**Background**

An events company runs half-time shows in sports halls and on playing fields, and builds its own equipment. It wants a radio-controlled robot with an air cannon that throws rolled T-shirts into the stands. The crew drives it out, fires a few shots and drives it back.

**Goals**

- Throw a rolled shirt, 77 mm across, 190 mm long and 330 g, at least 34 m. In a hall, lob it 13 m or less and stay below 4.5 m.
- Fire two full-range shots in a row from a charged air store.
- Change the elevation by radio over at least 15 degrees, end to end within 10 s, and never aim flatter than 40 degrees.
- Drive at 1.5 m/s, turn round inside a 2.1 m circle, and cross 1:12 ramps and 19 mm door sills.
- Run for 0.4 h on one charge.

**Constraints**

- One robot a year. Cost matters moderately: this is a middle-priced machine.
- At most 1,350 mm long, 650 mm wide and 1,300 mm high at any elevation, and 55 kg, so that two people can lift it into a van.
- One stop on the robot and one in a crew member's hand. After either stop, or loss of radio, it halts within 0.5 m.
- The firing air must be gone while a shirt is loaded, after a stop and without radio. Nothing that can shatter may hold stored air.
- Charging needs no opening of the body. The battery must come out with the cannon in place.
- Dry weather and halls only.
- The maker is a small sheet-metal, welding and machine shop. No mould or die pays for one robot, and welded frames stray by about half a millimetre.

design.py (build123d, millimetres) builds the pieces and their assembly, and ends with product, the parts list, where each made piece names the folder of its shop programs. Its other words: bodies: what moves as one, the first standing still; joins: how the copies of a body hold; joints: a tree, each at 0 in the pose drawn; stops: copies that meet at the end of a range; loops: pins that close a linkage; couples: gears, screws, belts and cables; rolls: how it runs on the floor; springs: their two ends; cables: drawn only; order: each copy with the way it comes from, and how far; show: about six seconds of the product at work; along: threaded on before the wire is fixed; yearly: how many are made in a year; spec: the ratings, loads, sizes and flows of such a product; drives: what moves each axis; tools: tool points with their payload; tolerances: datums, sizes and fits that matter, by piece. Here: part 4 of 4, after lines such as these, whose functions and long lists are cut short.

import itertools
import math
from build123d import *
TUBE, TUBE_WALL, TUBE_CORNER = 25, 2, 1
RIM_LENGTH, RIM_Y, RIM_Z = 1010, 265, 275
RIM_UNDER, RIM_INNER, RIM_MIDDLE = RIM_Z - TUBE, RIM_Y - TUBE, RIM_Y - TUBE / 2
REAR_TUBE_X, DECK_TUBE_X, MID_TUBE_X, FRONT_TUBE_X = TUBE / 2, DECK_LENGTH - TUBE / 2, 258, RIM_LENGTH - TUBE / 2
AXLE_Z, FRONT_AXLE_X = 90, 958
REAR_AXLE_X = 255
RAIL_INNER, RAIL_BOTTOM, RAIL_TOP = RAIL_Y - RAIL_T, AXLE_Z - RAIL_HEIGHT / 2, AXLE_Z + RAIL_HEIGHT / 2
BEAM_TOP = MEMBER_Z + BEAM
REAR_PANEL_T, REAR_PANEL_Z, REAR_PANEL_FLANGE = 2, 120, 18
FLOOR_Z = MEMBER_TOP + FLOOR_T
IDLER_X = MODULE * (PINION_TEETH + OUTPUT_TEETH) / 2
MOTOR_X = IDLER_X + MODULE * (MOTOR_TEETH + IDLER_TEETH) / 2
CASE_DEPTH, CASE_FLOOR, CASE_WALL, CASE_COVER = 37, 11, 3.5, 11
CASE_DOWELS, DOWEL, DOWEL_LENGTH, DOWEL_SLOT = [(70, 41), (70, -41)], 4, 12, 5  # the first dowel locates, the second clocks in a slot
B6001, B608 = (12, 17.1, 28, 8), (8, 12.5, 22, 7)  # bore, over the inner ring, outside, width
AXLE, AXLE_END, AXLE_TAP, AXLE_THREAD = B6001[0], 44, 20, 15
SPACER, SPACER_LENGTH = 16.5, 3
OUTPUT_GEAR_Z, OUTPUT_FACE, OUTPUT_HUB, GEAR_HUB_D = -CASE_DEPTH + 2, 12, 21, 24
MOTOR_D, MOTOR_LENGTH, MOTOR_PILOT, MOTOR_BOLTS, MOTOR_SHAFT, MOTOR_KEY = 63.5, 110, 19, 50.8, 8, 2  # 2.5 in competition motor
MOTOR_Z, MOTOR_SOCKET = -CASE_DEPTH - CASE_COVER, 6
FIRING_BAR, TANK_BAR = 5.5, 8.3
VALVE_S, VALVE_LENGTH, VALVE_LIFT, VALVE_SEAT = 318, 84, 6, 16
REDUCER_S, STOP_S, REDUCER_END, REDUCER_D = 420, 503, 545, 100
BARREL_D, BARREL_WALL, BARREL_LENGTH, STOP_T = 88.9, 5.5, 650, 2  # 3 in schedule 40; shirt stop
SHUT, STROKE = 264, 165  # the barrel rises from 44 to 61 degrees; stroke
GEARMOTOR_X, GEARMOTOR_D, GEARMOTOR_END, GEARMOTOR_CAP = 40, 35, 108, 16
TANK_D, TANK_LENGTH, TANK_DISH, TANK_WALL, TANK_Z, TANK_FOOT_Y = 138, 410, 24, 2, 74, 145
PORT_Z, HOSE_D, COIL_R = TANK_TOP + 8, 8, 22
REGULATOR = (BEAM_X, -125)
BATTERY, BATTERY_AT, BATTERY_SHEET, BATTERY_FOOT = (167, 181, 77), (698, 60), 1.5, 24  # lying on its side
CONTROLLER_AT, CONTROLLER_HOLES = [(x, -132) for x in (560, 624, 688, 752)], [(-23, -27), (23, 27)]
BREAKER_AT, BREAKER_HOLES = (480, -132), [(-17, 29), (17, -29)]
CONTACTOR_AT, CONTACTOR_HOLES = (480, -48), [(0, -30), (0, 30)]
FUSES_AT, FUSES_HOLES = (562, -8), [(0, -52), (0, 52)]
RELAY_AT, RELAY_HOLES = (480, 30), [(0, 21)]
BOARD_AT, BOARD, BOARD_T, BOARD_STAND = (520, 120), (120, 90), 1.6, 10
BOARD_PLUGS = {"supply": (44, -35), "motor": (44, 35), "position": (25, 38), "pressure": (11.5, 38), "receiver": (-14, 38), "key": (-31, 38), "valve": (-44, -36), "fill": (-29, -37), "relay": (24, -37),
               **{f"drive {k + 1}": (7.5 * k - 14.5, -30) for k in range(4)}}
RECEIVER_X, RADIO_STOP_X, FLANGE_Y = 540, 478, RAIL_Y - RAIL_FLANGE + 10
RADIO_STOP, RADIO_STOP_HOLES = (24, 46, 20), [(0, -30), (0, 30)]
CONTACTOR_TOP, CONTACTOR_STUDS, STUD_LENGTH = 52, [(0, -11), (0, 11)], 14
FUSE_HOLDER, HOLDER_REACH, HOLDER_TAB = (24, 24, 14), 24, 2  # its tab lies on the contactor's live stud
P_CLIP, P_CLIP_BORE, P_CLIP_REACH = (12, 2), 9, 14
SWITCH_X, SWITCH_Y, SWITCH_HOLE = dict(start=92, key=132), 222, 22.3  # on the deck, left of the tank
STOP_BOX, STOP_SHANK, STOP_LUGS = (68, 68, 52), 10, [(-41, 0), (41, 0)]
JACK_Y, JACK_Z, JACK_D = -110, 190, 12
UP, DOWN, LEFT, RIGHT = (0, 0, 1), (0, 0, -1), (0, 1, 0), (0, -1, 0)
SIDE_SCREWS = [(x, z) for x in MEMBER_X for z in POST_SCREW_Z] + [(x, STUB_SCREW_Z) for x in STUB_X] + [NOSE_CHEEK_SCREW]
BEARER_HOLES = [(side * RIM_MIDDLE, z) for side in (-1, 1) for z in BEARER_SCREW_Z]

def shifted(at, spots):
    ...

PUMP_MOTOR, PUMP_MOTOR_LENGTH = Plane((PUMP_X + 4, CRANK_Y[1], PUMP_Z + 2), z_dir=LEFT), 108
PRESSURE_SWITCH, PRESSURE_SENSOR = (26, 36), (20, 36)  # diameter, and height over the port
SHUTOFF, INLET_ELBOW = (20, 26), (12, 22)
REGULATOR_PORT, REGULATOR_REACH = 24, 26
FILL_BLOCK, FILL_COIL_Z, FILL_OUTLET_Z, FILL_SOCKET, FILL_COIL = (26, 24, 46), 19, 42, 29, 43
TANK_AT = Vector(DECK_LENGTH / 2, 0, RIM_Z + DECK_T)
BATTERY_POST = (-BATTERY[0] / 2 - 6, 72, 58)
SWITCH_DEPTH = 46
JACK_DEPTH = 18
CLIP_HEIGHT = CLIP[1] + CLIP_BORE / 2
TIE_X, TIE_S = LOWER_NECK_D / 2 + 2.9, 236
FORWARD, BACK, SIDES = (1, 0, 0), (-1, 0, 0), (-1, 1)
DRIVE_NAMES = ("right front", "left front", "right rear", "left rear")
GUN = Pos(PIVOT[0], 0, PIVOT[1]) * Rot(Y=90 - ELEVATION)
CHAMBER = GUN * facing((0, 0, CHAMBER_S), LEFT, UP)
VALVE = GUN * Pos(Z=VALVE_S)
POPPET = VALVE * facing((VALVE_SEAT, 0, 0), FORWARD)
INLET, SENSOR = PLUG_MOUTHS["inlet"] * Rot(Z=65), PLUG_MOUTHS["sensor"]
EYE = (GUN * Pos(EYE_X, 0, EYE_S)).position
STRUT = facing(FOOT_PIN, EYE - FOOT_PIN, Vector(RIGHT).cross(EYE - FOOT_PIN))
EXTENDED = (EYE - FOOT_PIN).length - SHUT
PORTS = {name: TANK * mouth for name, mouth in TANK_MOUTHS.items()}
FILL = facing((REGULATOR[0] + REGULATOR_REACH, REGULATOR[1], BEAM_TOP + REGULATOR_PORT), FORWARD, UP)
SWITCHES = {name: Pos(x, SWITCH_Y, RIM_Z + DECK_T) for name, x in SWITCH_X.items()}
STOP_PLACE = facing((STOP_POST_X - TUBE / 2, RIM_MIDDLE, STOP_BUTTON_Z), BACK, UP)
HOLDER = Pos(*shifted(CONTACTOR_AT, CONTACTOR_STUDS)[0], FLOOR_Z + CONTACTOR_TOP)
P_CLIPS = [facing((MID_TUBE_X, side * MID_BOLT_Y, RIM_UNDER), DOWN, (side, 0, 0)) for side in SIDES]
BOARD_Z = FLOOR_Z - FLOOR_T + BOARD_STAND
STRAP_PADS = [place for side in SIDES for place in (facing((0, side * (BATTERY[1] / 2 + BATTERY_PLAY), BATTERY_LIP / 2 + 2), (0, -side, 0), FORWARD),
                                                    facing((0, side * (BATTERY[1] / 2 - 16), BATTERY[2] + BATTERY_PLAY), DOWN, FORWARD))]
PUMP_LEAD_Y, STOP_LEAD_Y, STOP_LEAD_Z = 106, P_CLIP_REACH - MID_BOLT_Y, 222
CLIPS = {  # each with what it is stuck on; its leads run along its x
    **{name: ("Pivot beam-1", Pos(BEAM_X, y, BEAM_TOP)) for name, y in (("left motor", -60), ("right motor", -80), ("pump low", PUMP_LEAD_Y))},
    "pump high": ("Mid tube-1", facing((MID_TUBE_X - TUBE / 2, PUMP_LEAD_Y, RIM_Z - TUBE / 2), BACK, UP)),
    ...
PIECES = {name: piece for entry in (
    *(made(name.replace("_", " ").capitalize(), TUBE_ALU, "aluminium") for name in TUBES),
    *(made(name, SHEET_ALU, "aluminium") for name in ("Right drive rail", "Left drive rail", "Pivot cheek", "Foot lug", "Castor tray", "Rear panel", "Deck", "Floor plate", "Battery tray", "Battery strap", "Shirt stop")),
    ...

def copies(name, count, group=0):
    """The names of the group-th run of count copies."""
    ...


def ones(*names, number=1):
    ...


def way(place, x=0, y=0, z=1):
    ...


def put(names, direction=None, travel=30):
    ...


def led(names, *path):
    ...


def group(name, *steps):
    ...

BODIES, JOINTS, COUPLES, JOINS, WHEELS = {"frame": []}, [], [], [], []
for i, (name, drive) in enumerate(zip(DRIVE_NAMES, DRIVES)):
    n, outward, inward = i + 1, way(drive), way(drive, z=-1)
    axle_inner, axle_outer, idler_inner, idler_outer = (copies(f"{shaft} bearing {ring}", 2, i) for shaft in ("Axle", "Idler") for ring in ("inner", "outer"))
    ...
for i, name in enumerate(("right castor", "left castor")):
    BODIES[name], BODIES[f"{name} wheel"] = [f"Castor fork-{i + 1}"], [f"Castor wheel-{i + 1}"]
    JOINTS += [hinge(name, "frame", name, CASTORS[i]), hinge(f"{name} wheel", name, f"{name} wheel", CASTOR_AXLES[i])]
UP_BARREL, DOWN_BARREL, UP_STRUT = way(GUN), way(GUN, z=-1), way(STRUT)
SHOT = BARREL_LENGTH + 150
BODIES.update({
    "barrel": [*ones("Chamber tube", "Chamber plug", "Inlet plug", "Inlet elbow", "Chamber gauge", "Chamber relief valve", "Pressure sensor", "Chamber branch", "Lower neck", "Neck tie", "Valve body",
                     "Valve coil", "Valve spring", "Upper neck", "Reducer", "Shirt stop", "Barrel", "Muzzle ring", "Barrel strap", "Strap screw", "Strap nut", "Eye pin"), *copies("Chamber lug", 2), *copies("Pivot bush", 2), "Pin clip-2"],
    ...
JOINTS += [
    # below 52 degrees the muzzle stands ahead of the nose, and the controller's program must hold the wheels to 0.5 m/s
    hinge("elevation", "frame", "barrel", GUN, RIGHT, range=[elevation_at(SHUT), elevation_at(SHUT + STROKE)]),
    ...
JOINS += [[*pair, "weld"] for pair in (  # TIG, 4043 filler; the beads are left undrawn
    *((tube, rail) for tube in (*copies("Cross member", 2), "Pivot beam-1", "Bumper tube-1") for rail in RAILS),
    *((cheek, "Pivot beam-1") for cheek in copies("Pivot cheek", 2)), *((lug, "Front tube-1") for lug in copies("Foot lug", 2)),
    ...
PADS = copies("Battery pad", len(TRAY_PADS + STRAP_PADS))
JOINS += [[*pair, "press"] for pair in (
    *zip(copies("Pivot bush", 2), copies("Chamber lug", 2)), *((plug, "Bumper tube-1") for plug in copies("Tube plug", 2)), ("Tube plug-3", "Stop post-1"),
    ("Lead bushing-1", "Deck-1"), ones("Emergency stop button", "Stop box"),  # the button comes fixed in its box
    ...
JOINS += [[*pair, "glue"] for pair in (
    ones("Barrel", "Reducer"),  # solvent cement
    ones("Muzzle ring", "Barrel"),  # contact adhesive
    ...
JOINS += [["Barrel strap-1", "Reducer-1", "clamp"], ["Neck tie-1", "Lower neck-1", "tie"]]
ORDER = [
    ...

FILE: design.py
    group("cannon", put("@chamber"), put("Lower neck-1", UP_BARREL), put(ones("Valve body", "Valve coil", "Valve plunger", "Valve spring"), UP_BARREL),
          put("Upper neck-1", UP_BARREL), put("Reducer-1", UP_BARREL), put("Barrel strap-1", UP_BARREL, 50), put("Strap screw-1", RIGHT, 45), put("Strap nut-1", LEFT),
          put("Shirt stop-1", UP_BARREL, 60), put("Barrel-1", UP_BARREL, 60), put("Muzzle ring-1", UP_BARREL, 90), {"put": ["Neck tie-1"], "in_place": "tied"}),
    put("@cannon", UP_BARREL, 300), led("Pivot pin-1", (0, 125, 0), (120, 0, 0), (0, 0, 200)), put(copies("Pivot clip", 2), BACK, 20),
    led("Cover bearer-1", (20, 0, 0), (0, 0, -32), (0, -2 * RIM_Y - 30, 0)), put(copies("Bearer screw", len(BEARER_HOLES)), FORWARD),
    put("Nose panel-1", FORWARD, 60), put(copies("Bumper screw", 4), FORWARD), put(copies("Nose screw", 4), BACK, 45),
    *(step for k, (side, panel) in enumerate(zip(SIDES, ones("Right side panel", "Left side panel")))
      for step in (put(panel, (0, side, 0), 40), put(copies("Side screw", len(SIDE_SCREWS), k), (0, side, 0)))),
    led(ones("Actuator case", "Actuator motor", "Actuator cap", "Actuator rod"), way(STRUT, -1, 0, 0) * 110, (250, 0, 0)), put(ones("Foot pin", "Eye pin"), RIGHT, 45), put(copies("Pin clip", 2), UP, 15),
    # battery and covers go in last, and so come out with cannon and actuator in place
    group("strap", put("Battery strap-1"), *(put(pad, way(place)) for pad, place in zip(PADS[2:], STRAP_PADS))),
    *(led(name, (0, 0, 110), (0, 60, 0), (0, 0, 100), (0, 250, 0)) for name in ("Battery-1", "@strap")),
    *(led(screw, (0, 0, 220), (0, side * RIM_Y, 0)) for screw, side in zip(copies("Battery screw with thread lock", 2), SIDES)),
    put(copies("Cover pad", 4), UP), *(led(f"Clear cover-{k + 1}", (0, 0, 6), (0, side * (RIM_Y + 30), 0)) for k, side in enumerate(SIDES)),
    put("Shirt-1", UP_BARREL, SHOT),
]


def harness(cores, *corners):
    """Leads side by side along straight runs with rounded corners. A core is (diameter, colour, across, up); a corner is a point, or (body, point)
    where the run that starts there is tied to a moving body. The corner between two bodies is as wide as it can be: it is the slack."""
    bodies, spots = zip(*((corner[0], Vector(corner[1])) if len(corner) == 2 else ("frame", Vector(corner)) for corner in corners))
    legs = [end - start for start, end in zip(spots, spots[1:])]
    runs, radius = [leg.normalized() for leg in legs], max(3 * d + 1 + math.hypot(u, v) for d, _, u, v in cores)
    cuts = [0, *(radius * math.tan(math.radians(a.get_angle(b) / 2)) for a, b in zip(runs, runs[1:])), 0]
    for k in range(1, len(runs)):
        if bodies[k] != bodies[k - 1]:
            cuts[k] = min(legs[k - 1].length - cuts[k - 1], legs[k].length - cuts[k + 1]) - 2
    across, line = runs[0].cross(runs[1]).normalized(), []
    for k, run in enumerate(runs):
        if k:
            across = across.rotate(Axis((0, 0, 0), runs[k - 1].cross(run)), runs[k - 1].get_angle(run))
        line += [(bodies[k], spot, run, across) for spot in (spots[k] + run * cuts[k], spots[k + 1] - run * cuts[k + 1])]
    return [{"d": d, "finish": colour, "through": [[body, spot + side * u + run.cross(side) * v, run] for body, spot, run, side in line]} for d, colour, u, v in cores]


def single(d, colour):
    return [(d, colour, 0, 0)]


def pair(d, plus="#c8202c plastic"):
    return [(d, plus, -0.55 * d, 0), (d, "black plastic", 0.55 * d, 0)]


def on(body, place, *spots):
    return [(body, (place * Pos(*spot)).position) for spot in spots]


def clipped(name, y=0, z=0, reach=20):
    """The two corners of a run through a clip, y and z off the middle of its tie."""
    return [tuple((CLIPS[name][1] * Pos(side * reach, y, CLIP_HEIGHT + z)).position) for side in SIDES]


def p_clipped(k):
    """The two corners of a run forward through a P-clip."""
    return sorted(tuple((P_CLIPS[k] * Pos(side * 20, P_CLIP_REACH, P_CLIP_BORE / 2 + 1)).position) for side in SIDES)


def along_left_rail(y, z):
    return clipped("actuator front", y, z)[1], clipped("actuator rear", y, z)[0]


def plugged(name, height):
    """The last two corners of a lead that comes down into one of the board's plugs."""
    x, y = shifted(BOARD_AT, [BOARD_PLUGS[name]])[0]
    return (x, y, height), (x, y, BOARD_Z + BOARD_T)


def dropped(at, x, y, top, height):
    """The last two corners of a lead that comes down on a terminal of a unit on the floor plate."""
    return (at[0] + x, at[1] + y, height), (at[0] + x, at[1] + y, FLOOR_Z + top)


def into_motor(x, side):
    return (x, side * 14, AXLE_Z), (x, side * (RAIL_INNER + MOTOR_Z - MOTOR_LENGTH - MOTOR_SOCKET), AXLE_Z)


def at_place(place, *spots):
    return [tuple((place * Pos(*spot)).position) for spot in spots]


def under_switch(name, y=0, drop=26):
    """The first two corners of a lead that leaves a switch on the deck."""
    return at_place(SWITCHES[name], (0, y, -SWITCH_DEPTH), (0, y, -SWITCH_DEPTH - drop))


def down_from_stop(y, end):
    """The first corners of a lead from the stop button's box, down the post and through the deck to the height end; y off the middle of its tie."""
    high, low = clipped("stop post", y)
    bottom, beside = -STOP_BOX[0] / 2, -TUBE / 2 - CLIP_HEIGHT
    return [*at_place(STOP_PLACE, (bottom, beside, 14 - y), (bottom - 30, beside, 14 - y)), high, low, (low[0], SWITCH_Y, 310), (low[0], SWITCH_Y, end)]


HEAVY_PLUS, HEAVY_MINUS, SIGNAL, STOP_LEAD = single(11, "#c8202c plastic"), single(11, "black plastic"), single(2.5, "grey plastic"), single(5, "white plastic")
DRIVE_PAIR = pair(4.5)
MOTOR_LEADS = [*DRIVE_PAIR, (3, "grey plastic", 0, 3.6)]
POST_X, POST_Z = BATTERY_AT[0] + BATTERY_POST[0], FLOOR_Z + BATTERY_SHEET + BATTERY_POST[2]
PLUS_Y, MINUS_Y = (BATTERY_AT[1] + side * BATTERY_POST[1] for side in SIDES)
FUSE_X, FUSE_Y, FUSE_Z = FUSES_AT[0], (FUSES_AT[1] - 46, FUSES_AT[1] + 46), FLOOR_Z + 15
SUPPLY_Y, STUD_TOP, HEAVY_Z = CONTROLLER_AT[0][1] + 26.5, CONTACTOR_TOP + STUD_LENGTH, 182
REAR_MOTOR_X, FRONT_MOTOR_X = REAR_AXLE_X - MOTOR_X, FRONT_AXLE_X - MOTOR_X
RAIL_LEAD_Z, RAIL_SIDE_Y = RAIL_TOP + CLIP_HEIGHT, RADIO_STOP[0] / 2 - FLANGE_Y
HOLDER_X, HOLDER_Y, HOLDER_Z = (HOLDER * Pos(-HOLDER_REACH - FUSE_HOLDER[0] / 2, -FUSE_HOLDER[1] / 2, FUSE_HOLDER[2] / 2)).position
PUMP_TAIL = TANK_AT + PUMP_MOTOR.origin + Vector(0, PUMP_MOTOR_LENGTH, 0)
PUMP_LEAD_X, BEAM_LEAD_Z = MID_TUBE_X - TUBE / 2 - CLIP_HEIGHT, BEAM_TOP + CLIP_HEIGHT

CABLES = [
    *harness(HEAVY_PLUS, (POST_X, PLUS_Y, POST_Z), (570, PLUS_Y, POST_Z), *dropped(BREAKER_AT, 12, 28, 28, 146)),
    *harness(HEAVY_PLUS, *dropped(BREAKER_AT, -12, -28, 28, HEAVY_Z)[::-1], *dropped(CONTACTOR_AT, *CONTACTOR_STUDS[0], STUD_TOP, HEAVY_Z)),
    *harness(HEAVY_PLUS, *dropped(CONTACTOR_AT, *CONTACTOR_STUDS[1], STUD_TOP, HEAVY_Z)[::-1], *dropped(FUSES_AT, 0, -36, 34, HEAVY_Z)),
    *harness(HEAVY_MINUS, (POST_X, MINUS_Y, POST_Z), (566, MINUS_Y, POST_Z), *dropped(FUSES_AT, 0, 36, 34, 156)),
    *harness(DRIVE_PAIR, (FUSE_X - 22, FUSE_Y[0], FUSE_Z), (FUSE_X - 22, -74, FUSE_Z), (FUSE_X - 22, -74, 130), *dropped(CONTROLLER_AT[0], 0, 26.5, 18, 130)),
    *(lead for k, at in enumerate(CONTROLLER_AT[1:]) for lead in harness(
        DRIVE_PAIR, (FUSE_X + 12 * k, FUSE_Y[0], FUSE_Z), (FUSE_X + 12 * k, -76, FUSE_Z), (FUSE_X + 12 * k + 22, SUPPLY_Y + 9 * k, 118 + 11 * k), *dropped(at, 0, 26.5, 18, 118 + 11 * k))),
    *(lead for k, (side, clip) in enumerate(((1, "left motor"), (-1, "right motor"))) for lead in harness(
        MOTOR_LEADS, *dropped(CONTROLLER_AT[k], -5, -26.5, 18, 120 + 13 * k)[::-1], (510, -174, 120 + 13 * k), (440 - 14 * k, -174, 120 + 13 * k), (440 - 14 * k, -60 - 20 * k, BEAM_LEAD_Z),
        clipped(clip, reach=45)[0], (230, side * 14, AXLE_Z), *into_motor(REAR_MOTOR_X, side))),
    *harness(MOTOR_LEADS, *dropped(CONTROLLER_AT[2], -5, -26.5, 18, 135)[::-1], (735, -66, 165), (752, -60, 246), (794, -58, 246), (796, -44, 116), (798, 14, 100), *into_motor(FRONT_MOTOR_X, 1)),
    *harness(MOTOR_LEADS, *dropped(CONTROLLER_AT[3], -5, -26.5, 18, 135)[::-1], (758, -118, 140), (814, -110, 140), (814, -14, 100), *into_motor(FRONT_MOTOR_X, -1)),
    *(lead for at in CONTROLLER_AT for lead in harness(DRIVE_PAIR, *dropped(at, 7, -26.5, 18, 164)[::-1], (at[0] + 7, 14 - FLANGE_Y, 164))),
    *(lead for k, (x, y) in enumerate(CONTROLLER_AT) for (lane, plug_y, _), _ in [plugged(f"drive {k + 1}", 0)] for lead in harness(
        SIGNAL, *plugged(f"drive {k + 1}", 110)[::-1], (lane, plug_y - 22, 110), (lane, plug_y - 40, 81), (lane, 4 * k - 94, 81), (x - 19, 4 * k - 94, 81), (x - 19, y + 21, 86))),
    *harness(pair(3), (FUSE_X + 18, FUSE_Y[1], FUSE_Z), (FUSE_X + 18, 56, FUSE_Z), (FUSE_X + 18, 56, 122), *plugged("supply", 122)),
    *harness(pair(2), *dropped(RELAY_AT, 7, 7, 28, 120)[::-1], *plugged("relay", 120)),
    *harness(single(4, "#c8202c plastic"), *dropped(FUSES_AT, -26, 23, 24, 125)[::-1], *dropped(RELAY_AT, 7, -7, 28, 125)),
    *harness(single(4, "white plastic"), *dropped(RELAY_AT, -7, 7, 28, 130)[::-1], *((x, PUMP_LEAD_Y + 3, z) for x, z in ((435, BEAM_LEAD_Z), (PUMP_LEAD_X, BEAM_LEAD_Z), (PUMP_LEAD_X, 385))),
             (205, 108, 440), *at_place(PORTS["switch"], (0, 5, PRESSURE_SWITCH[1] + 24), (0, 5, PRESSURE_SWITCH[1]))),
    *harness(single(4, "white plastic"), *at_place(PORTS["switch"], (0, -5, PRESSURE_SWITCH[1]), (0, -5, PRESSURE_SWITCH[1] + 24)), tuple(PUMP_TAIL + Vector(14, 20, 14)), tuple(PUMP_TAIL + Vector(14, 0, 14))),
    *harness(single(4, "black plastic"), *dropped(FUSES_AT, -26, 34, 24, 140)[::-1], (470, 58, 140), *((x, PUMP_LEAD_Y - 3, z) for x, z in ((428, BEAM_LEAD_Z), (PUMP_LEAD_X, BEAM_LEAD_Z), (PUMP_LEAD_X, 360))),
             tuple(PUMP_TAIL + Vector(50, 20, -14)), tuple(PUMP_TAIL + Vector(10, 20, -10)), tuple(PUMP_TAIL + Vector(10, 0, -10))),
    *harness(pair(2.5, "white plastic"), *under_switch("start", 5, 14), *down_from_stop(3.3, 217)[::-1]),
    *harness(STOP_LEAD, *down_from_stop(-2.8, 205), (CLIP_HEIGHT, 150, STOP_LEAD_Z), (CLIP_HEIGHT, -156, STOP_LEAD_Z), clipped("stop rear", reach=32)[0], clipped("stop rear", reach=32)[1], (67, -248, 200), (105, -244, 184),
             clipped("stop deck", reach=24)[0], (220, STOP_LEAD_Y, RIM_UNDER - CLIP_HEIGHT), *p_clipped(0), clipped("right rail", -2.8)[0], (RADIO_STOP_X - RADIO_STOP[1] / 2, -FLANGE_Y - 2.8, RAIL_LEAD_Z)),
    *harness(pair(2.5), (JACK_DEPTH - REAR_PANEL_T, JACK_Y, JACK_Z), (80, JACK_Y, JACK_Z), *clipped("charge deck"), *clipped("charge mid"), clipped("right rail", 3.3)[0],
             (HOLDER_X - 6, 3.3 - FLANGE_Y, RAIL_LEAD_Z), (HOLDER_X - 6, HOLDER_Y - 24, HOLDER_Z), (HOLDER_X - 6, HOLDER_Y, HOLDER_Z)),
    *harness(pair(2.5), (HOLDER_X + 6, HOLDER_Y, HOLDER_Z), (HOLDER_X + 6, HOLDER_Y - 24, HOLDER_Z), (458, RAIL_SIDE_Y + 16, RAIL_LEAD_Z), (458, RAIL_SIDE_Y, RAIL_LEAD_Z)),
    *harness(pair(2.5, "white plastic"), (496, RAIL_SIDE_Y, RAIL_LEAD_Z), (496, RAIL_SIDE_Y + 16, RAIL_LEAD_Z), (516, -130, 130), (516, CONTACTOR_AT[1] - 8, 112), (CONTACTOR_AT[0] + 20, CONTACTOR_AT[1] - 8, 112)),
    *harness(pair(2), (CONTACTOR_AT[0] + 20, CONTACTOR_AT[1] - 8, 104), (523, CONTACTOR_AT[1] - 8, 104), (523, -150, 140), (523, -FLANGE_Y, 164), (CONTROLLER_AT[0][0] - 14, -FLANGE_Y, 164)),

    *(lead for (x, _), (next_x, _) in zip(CONTROLLER_AT, CONTROLLER_AT[1:]) for lead in harness(
        pair(2), (x + 7, -FLANGE_Y, RAIL_TOP + 28), (x + 7, -FLANGE_Y, 186), (next_x - 7, -FLANGE_Y, 186), (next_x - 7, -FLANGE_Y, RAIL_TOP + 28))),
    *harness(single(3, "black plastic"), (HOLDER_X, HOLDER_Y + FUSE_HOLDER[1], HOLDER_Z), (HOLDER_X, -6, HOLDER_Z), (505, -6, 104), (FUSE_X - 30, -6, 96)),
    *harness(single(3, "black plastic"), (CONTACTOR_AT[0] + 22, CONTACTOR_AT[1], 96), (517, CONTACTOR_AT[1], 96), (517, -14, 96), (FUSE_X - 30, -14, 96)),
    *harness(single(4, "grey plastic"), *under_switch("key"), (190, -STOP_LEAD_Y, 205), *p_clipped(1), clipped("left rail")[0], (455, FLANGE_Y, RAIL_LEAD_Z), *plugged("key", 130)),
    *harness(SIGNAL, (RECEIVER_X - 22.5, FLANGE_Y, RAIL_TOP + 7), (503, FLANGE_Y, RAIL_TOP + 7), *plugged("receiver", RAIL_TOP + 7)),
    *harness(pair(2), *at_place(FILL, (FILL_COIL - 10, -14, FILL_COIL_Z), (FILL_COIL - 10, -30, FILL_COIL_Z)), (416, -88, 124), (416, -36, 124), (452, 0, 100), (456, 66, 104), *plugged("fill", 116)),
    *harness(SIGNAL, *on("barrel", SENSOR, (0, 0, PRESSURE_SENSOR[1]), (0, 0, PRESSURE_SENSOR[1] + 24)), (305, 160, 175), *clipped("left rail", -3.6), *plugged("pressure", 165)),
    *harness(pair(2.5), *on("barrel", VALVE, (78, 0, 28), (100, 0, 28), (100, 0, -40)), *on("barrel", GUN, (TIE_X, 0, TIE_S + 20), (TIE_X, 0, TIE_S - 14)),
             (525, 14, 165), (385, 22, 120), *clipped("valve"), (458, 66, 96), *plugged("valve", 112)),
    *harness(pair(3), *on("actuator", STRUT, (GEARMOTOR_X + 4, -22, 116), (GEARMOTOR_X + 4, -42, 116), (72, -30, 66)), (885, 30, 160), (830, 120, 150), *along_left_rail(0, -2.6), *plugged("motor", 146)),
    *harness(SIGNAL, *on("actuator", STRUT, (GEARMOTOR_X - 6, -22, 116), (GEARMOTOR_X - 6, -50, 116), (64, -33, 58)), (897, 34, 170), (830, 120, 160), *along_left_rail(0, 3), *plugged("position", 158)),
    *harness(single(HOSE_D, "black plastic"), *on("barrel", INLET, (INLET_ELBOW[1] - 12, 0, INLET_ELBOW[0]), (92, 0, INLET_ELBOW[0])), (474, -15, 214),
             *at_place(FILL, (82, 0, FILL_OUTLET_Z), (FILL_SOCKET - 12, 0, FILL_OUTLET_Z))),
]


def seats(datum, level, *axes):
    """Bearing seats, each an x and a bearing, held from the joint face and from the first of them."""
    skins = [(x, bearing[2] / 2, level) for x, bearing in axes]
    return {"general": "ISO 2768-mK", "datums": [datum, skins[0]], "features": [{"at": skin, "size": "JS7", "position": 0.03, "ra": 0.8} for skin in skins]}


GEAR_SEATS = (0, B6001), (IDLER_X, B608)
TOLERANCES = {
    "Gear case": seats((IDLER_X, CASE_DOWELS[0][1], -CASE_DEPTH), 4 - CASE_FLOOR, *GEAR_SEATS),
    "Gear cover": seats((IDLER_X, CASE_DOWELS[0][1], 0), -4, *GEAR_SEATS),
    "Axle": {"general": "ISO 2768-mK", "datums": [(SPACER / 2 - 1, 0, OUTPUT_GEAR_Z), (-AXLE / 2, 0, 4 - CASE_FLOOR)],
             "features": [{"at": (-AXLE / 2, 0, z), "size": "js5", "ra": 0.8} for z in (4 - CASE_FLOOR, -4 - CASE_DEPTH)]},
}

product = {
    "name": "T-shirt cannon robot",
    "yearly": 1,
    "pieces": PIECES,
    "bodies": BODIES,
    "joins": JOINS,
    "joints": JOINTS,
    "couples": COUPLES,
    "loops": [{"between": ["rod", "barrel"], "at": EYE, "axis": LEFT}],
    "stops": [*({"joint": "stroke", "at": at - EXTENDED, "between": ["Actuator rod-1", "Actuator case-1"]} for at in (0, STROKE)),
              *({"joint": "firing valve", "at": at, "between": ["Valve plunger-1", "Valve body-1"]} for at in (0, VALVE_LIFT))],
    "springs": [{"copy": "Valve spring-1", "from": ["barrel", (POPPET * Pos(Z=64)).position], "to": ["plunger", (POPPET * Pos(Z=44)).position]}],
    "rolls": {"along": FORWARD, "wheels": WHEELS},
    # a wheel's peak is the motor at its controller's 40 A limit, through 20:1; its speed, 1.5 m/s, is the controller's limit too
    "drives": [*({"joint": f"{name} wheel", "by": ones("Drive motor", "Drive rotor", number=i + 1), "rated": 8, "peak": 13, "speed": 960} for i, name in enumerate(DRIVE_NAMES)),
               {"joint": "stroke", "by": ["Actuator case-1", "Actuator rod-1"], "rated": 500, "peak": 700, "speed": 20},
               {"joint": "firing valve", "by": ["Valve coil-1", "Valve plunger-1"], "rated": 30, "peak": 30, "speed": 300}],
    "tools": [{"on": "Barrel-1", "at": (GUN * Pos(Z=STOP_S + STOP_T + BARREL_LENGTH)).position, "payload_kg": 0.33}],
    # Rails: the battery gives 12 V, 200 A through the main breaker (35 mm2). The contactor behind it feeds the fuse block, and so every drive, the compressor and the board:
    #   4 x 40 + 15 + 7 = 182 A at most. The board makes 5 V, 0.3 A for its controller, the receiver, the actuator's potentiometer and the pressure sensor.
    # Stop circuit, 1.2 A: contactor's live stud, 5 A fuse on that stud, radio stop's contact, white lead to the stop button, start button and back, contactor's coil, minus bar.
    #   One auxiliary contact bridges the start button, so after a stop nothing runs until start is pressed. The other feeds the coils of the four brake relays,
    #   whose resting contacts short the wheel motors: stopped or switched off, the robot halts in about 0.3 m.
    # Charging, 2 A: insulated socket, the other 5 A fuse on the live stud, closed breaker, battery; the contactor stays open. No thin lead lies ahead of a fuse, and the frame is on neither pole.
    # Wheel motors: one 60 A controller each (with its own fan), limited to 40 A, on a 50 A fuse and 6 mm2 pairs; each encoder's grey lead goes to its controller, whose PWM lead comes from the board.
    # Compressor: 30 A fuse, relay, pressure switch and motor in one 4 mm2 loop; the board switches the relay's 0.17 A coil.
    # Board: 10 A fuse. Two 10 A relays on it reverse the actuator (4 A at its rated force, on a resetting fuse), whose own switches end the stroke; its potentiometer gives the elevation.
    # Firing valve, 1.5 A, and fill valve, 0.4 A: from the board, through the arming key and a low-side switch each. The chamber is open to the air except while the fill valve has current,
    #   so stop, key and loss of radio all empty it. For a shot it fills in under 1 s, and fires when the sensor reads the pressure that the radio asks for: that sets the range.
    #   The sensor has a port of its own in the chamber, out of the filling air's way; its lead has a slack loop at the pivot.
    # Receiver: 5 V and serial data. The controller's program must stop all outputs on loss of radio. But for the four PWM leads, no two plugs on the board are alike.
    # Each grey lead and the white stop lead is a sheathed cable of two to four cores, and lugs and plugs at the leads' ends are left undrawn
    # The last cable is the air whip from the fill valve to the firing chamber, drawn solid
    "cables": CABLES,
    "order": ORDER,
    "tolerances": TOLERANCES,
    "show": [{"move": {"roll": 600}, "seconds": 1.6}, {"move": {"stroke": -EXTENDED + 2}, "seconds": 1}, {"move": {"stroke": STROKE - EXTENDED - 2}, "seconds": 1.8},
             {"move": {"roll": 0, "stroke": 0}, "seconds": 1.6},
             {"move": {"firing valve": VALVE_LIFT}, "seconds": 0.1}, {"move": {"shot": SHOT}, "seconds": 0.5}, {"move": {"firing valve": 0}, "seconds": 0.1}],
    "spec": {
        "grams": 51000,
        "volts": 12, "watts": 300, "run_hours": 0.4,
        "loads": [{"in": "Chamber tube-1", "bar": TANK_BAR}, {"on": "Reducer-1", "newtons": 2600, "way": DOWN_BARREL, "at": (GUN * Pos(Z=STOP_S)).position}],
        "flows": [{"of": "air", "bar": TANK_BAR, "in": TANK_AT + Vector(0, 0, TANK_Z), "out": (*REGULATOR, BEAM_TOP + REGULATOR_PORT), "bore": 4},
                  {"of": "air", "bar": FIRING_BAR, "in": CHAMBER.position, "out": (GUN * Pos(Z=STOP_S - 10)).position, "open": {"firing valve": VALVE_LIFT}, "shut": {"firing valve": 0}, "bore": 19}],
    },
}
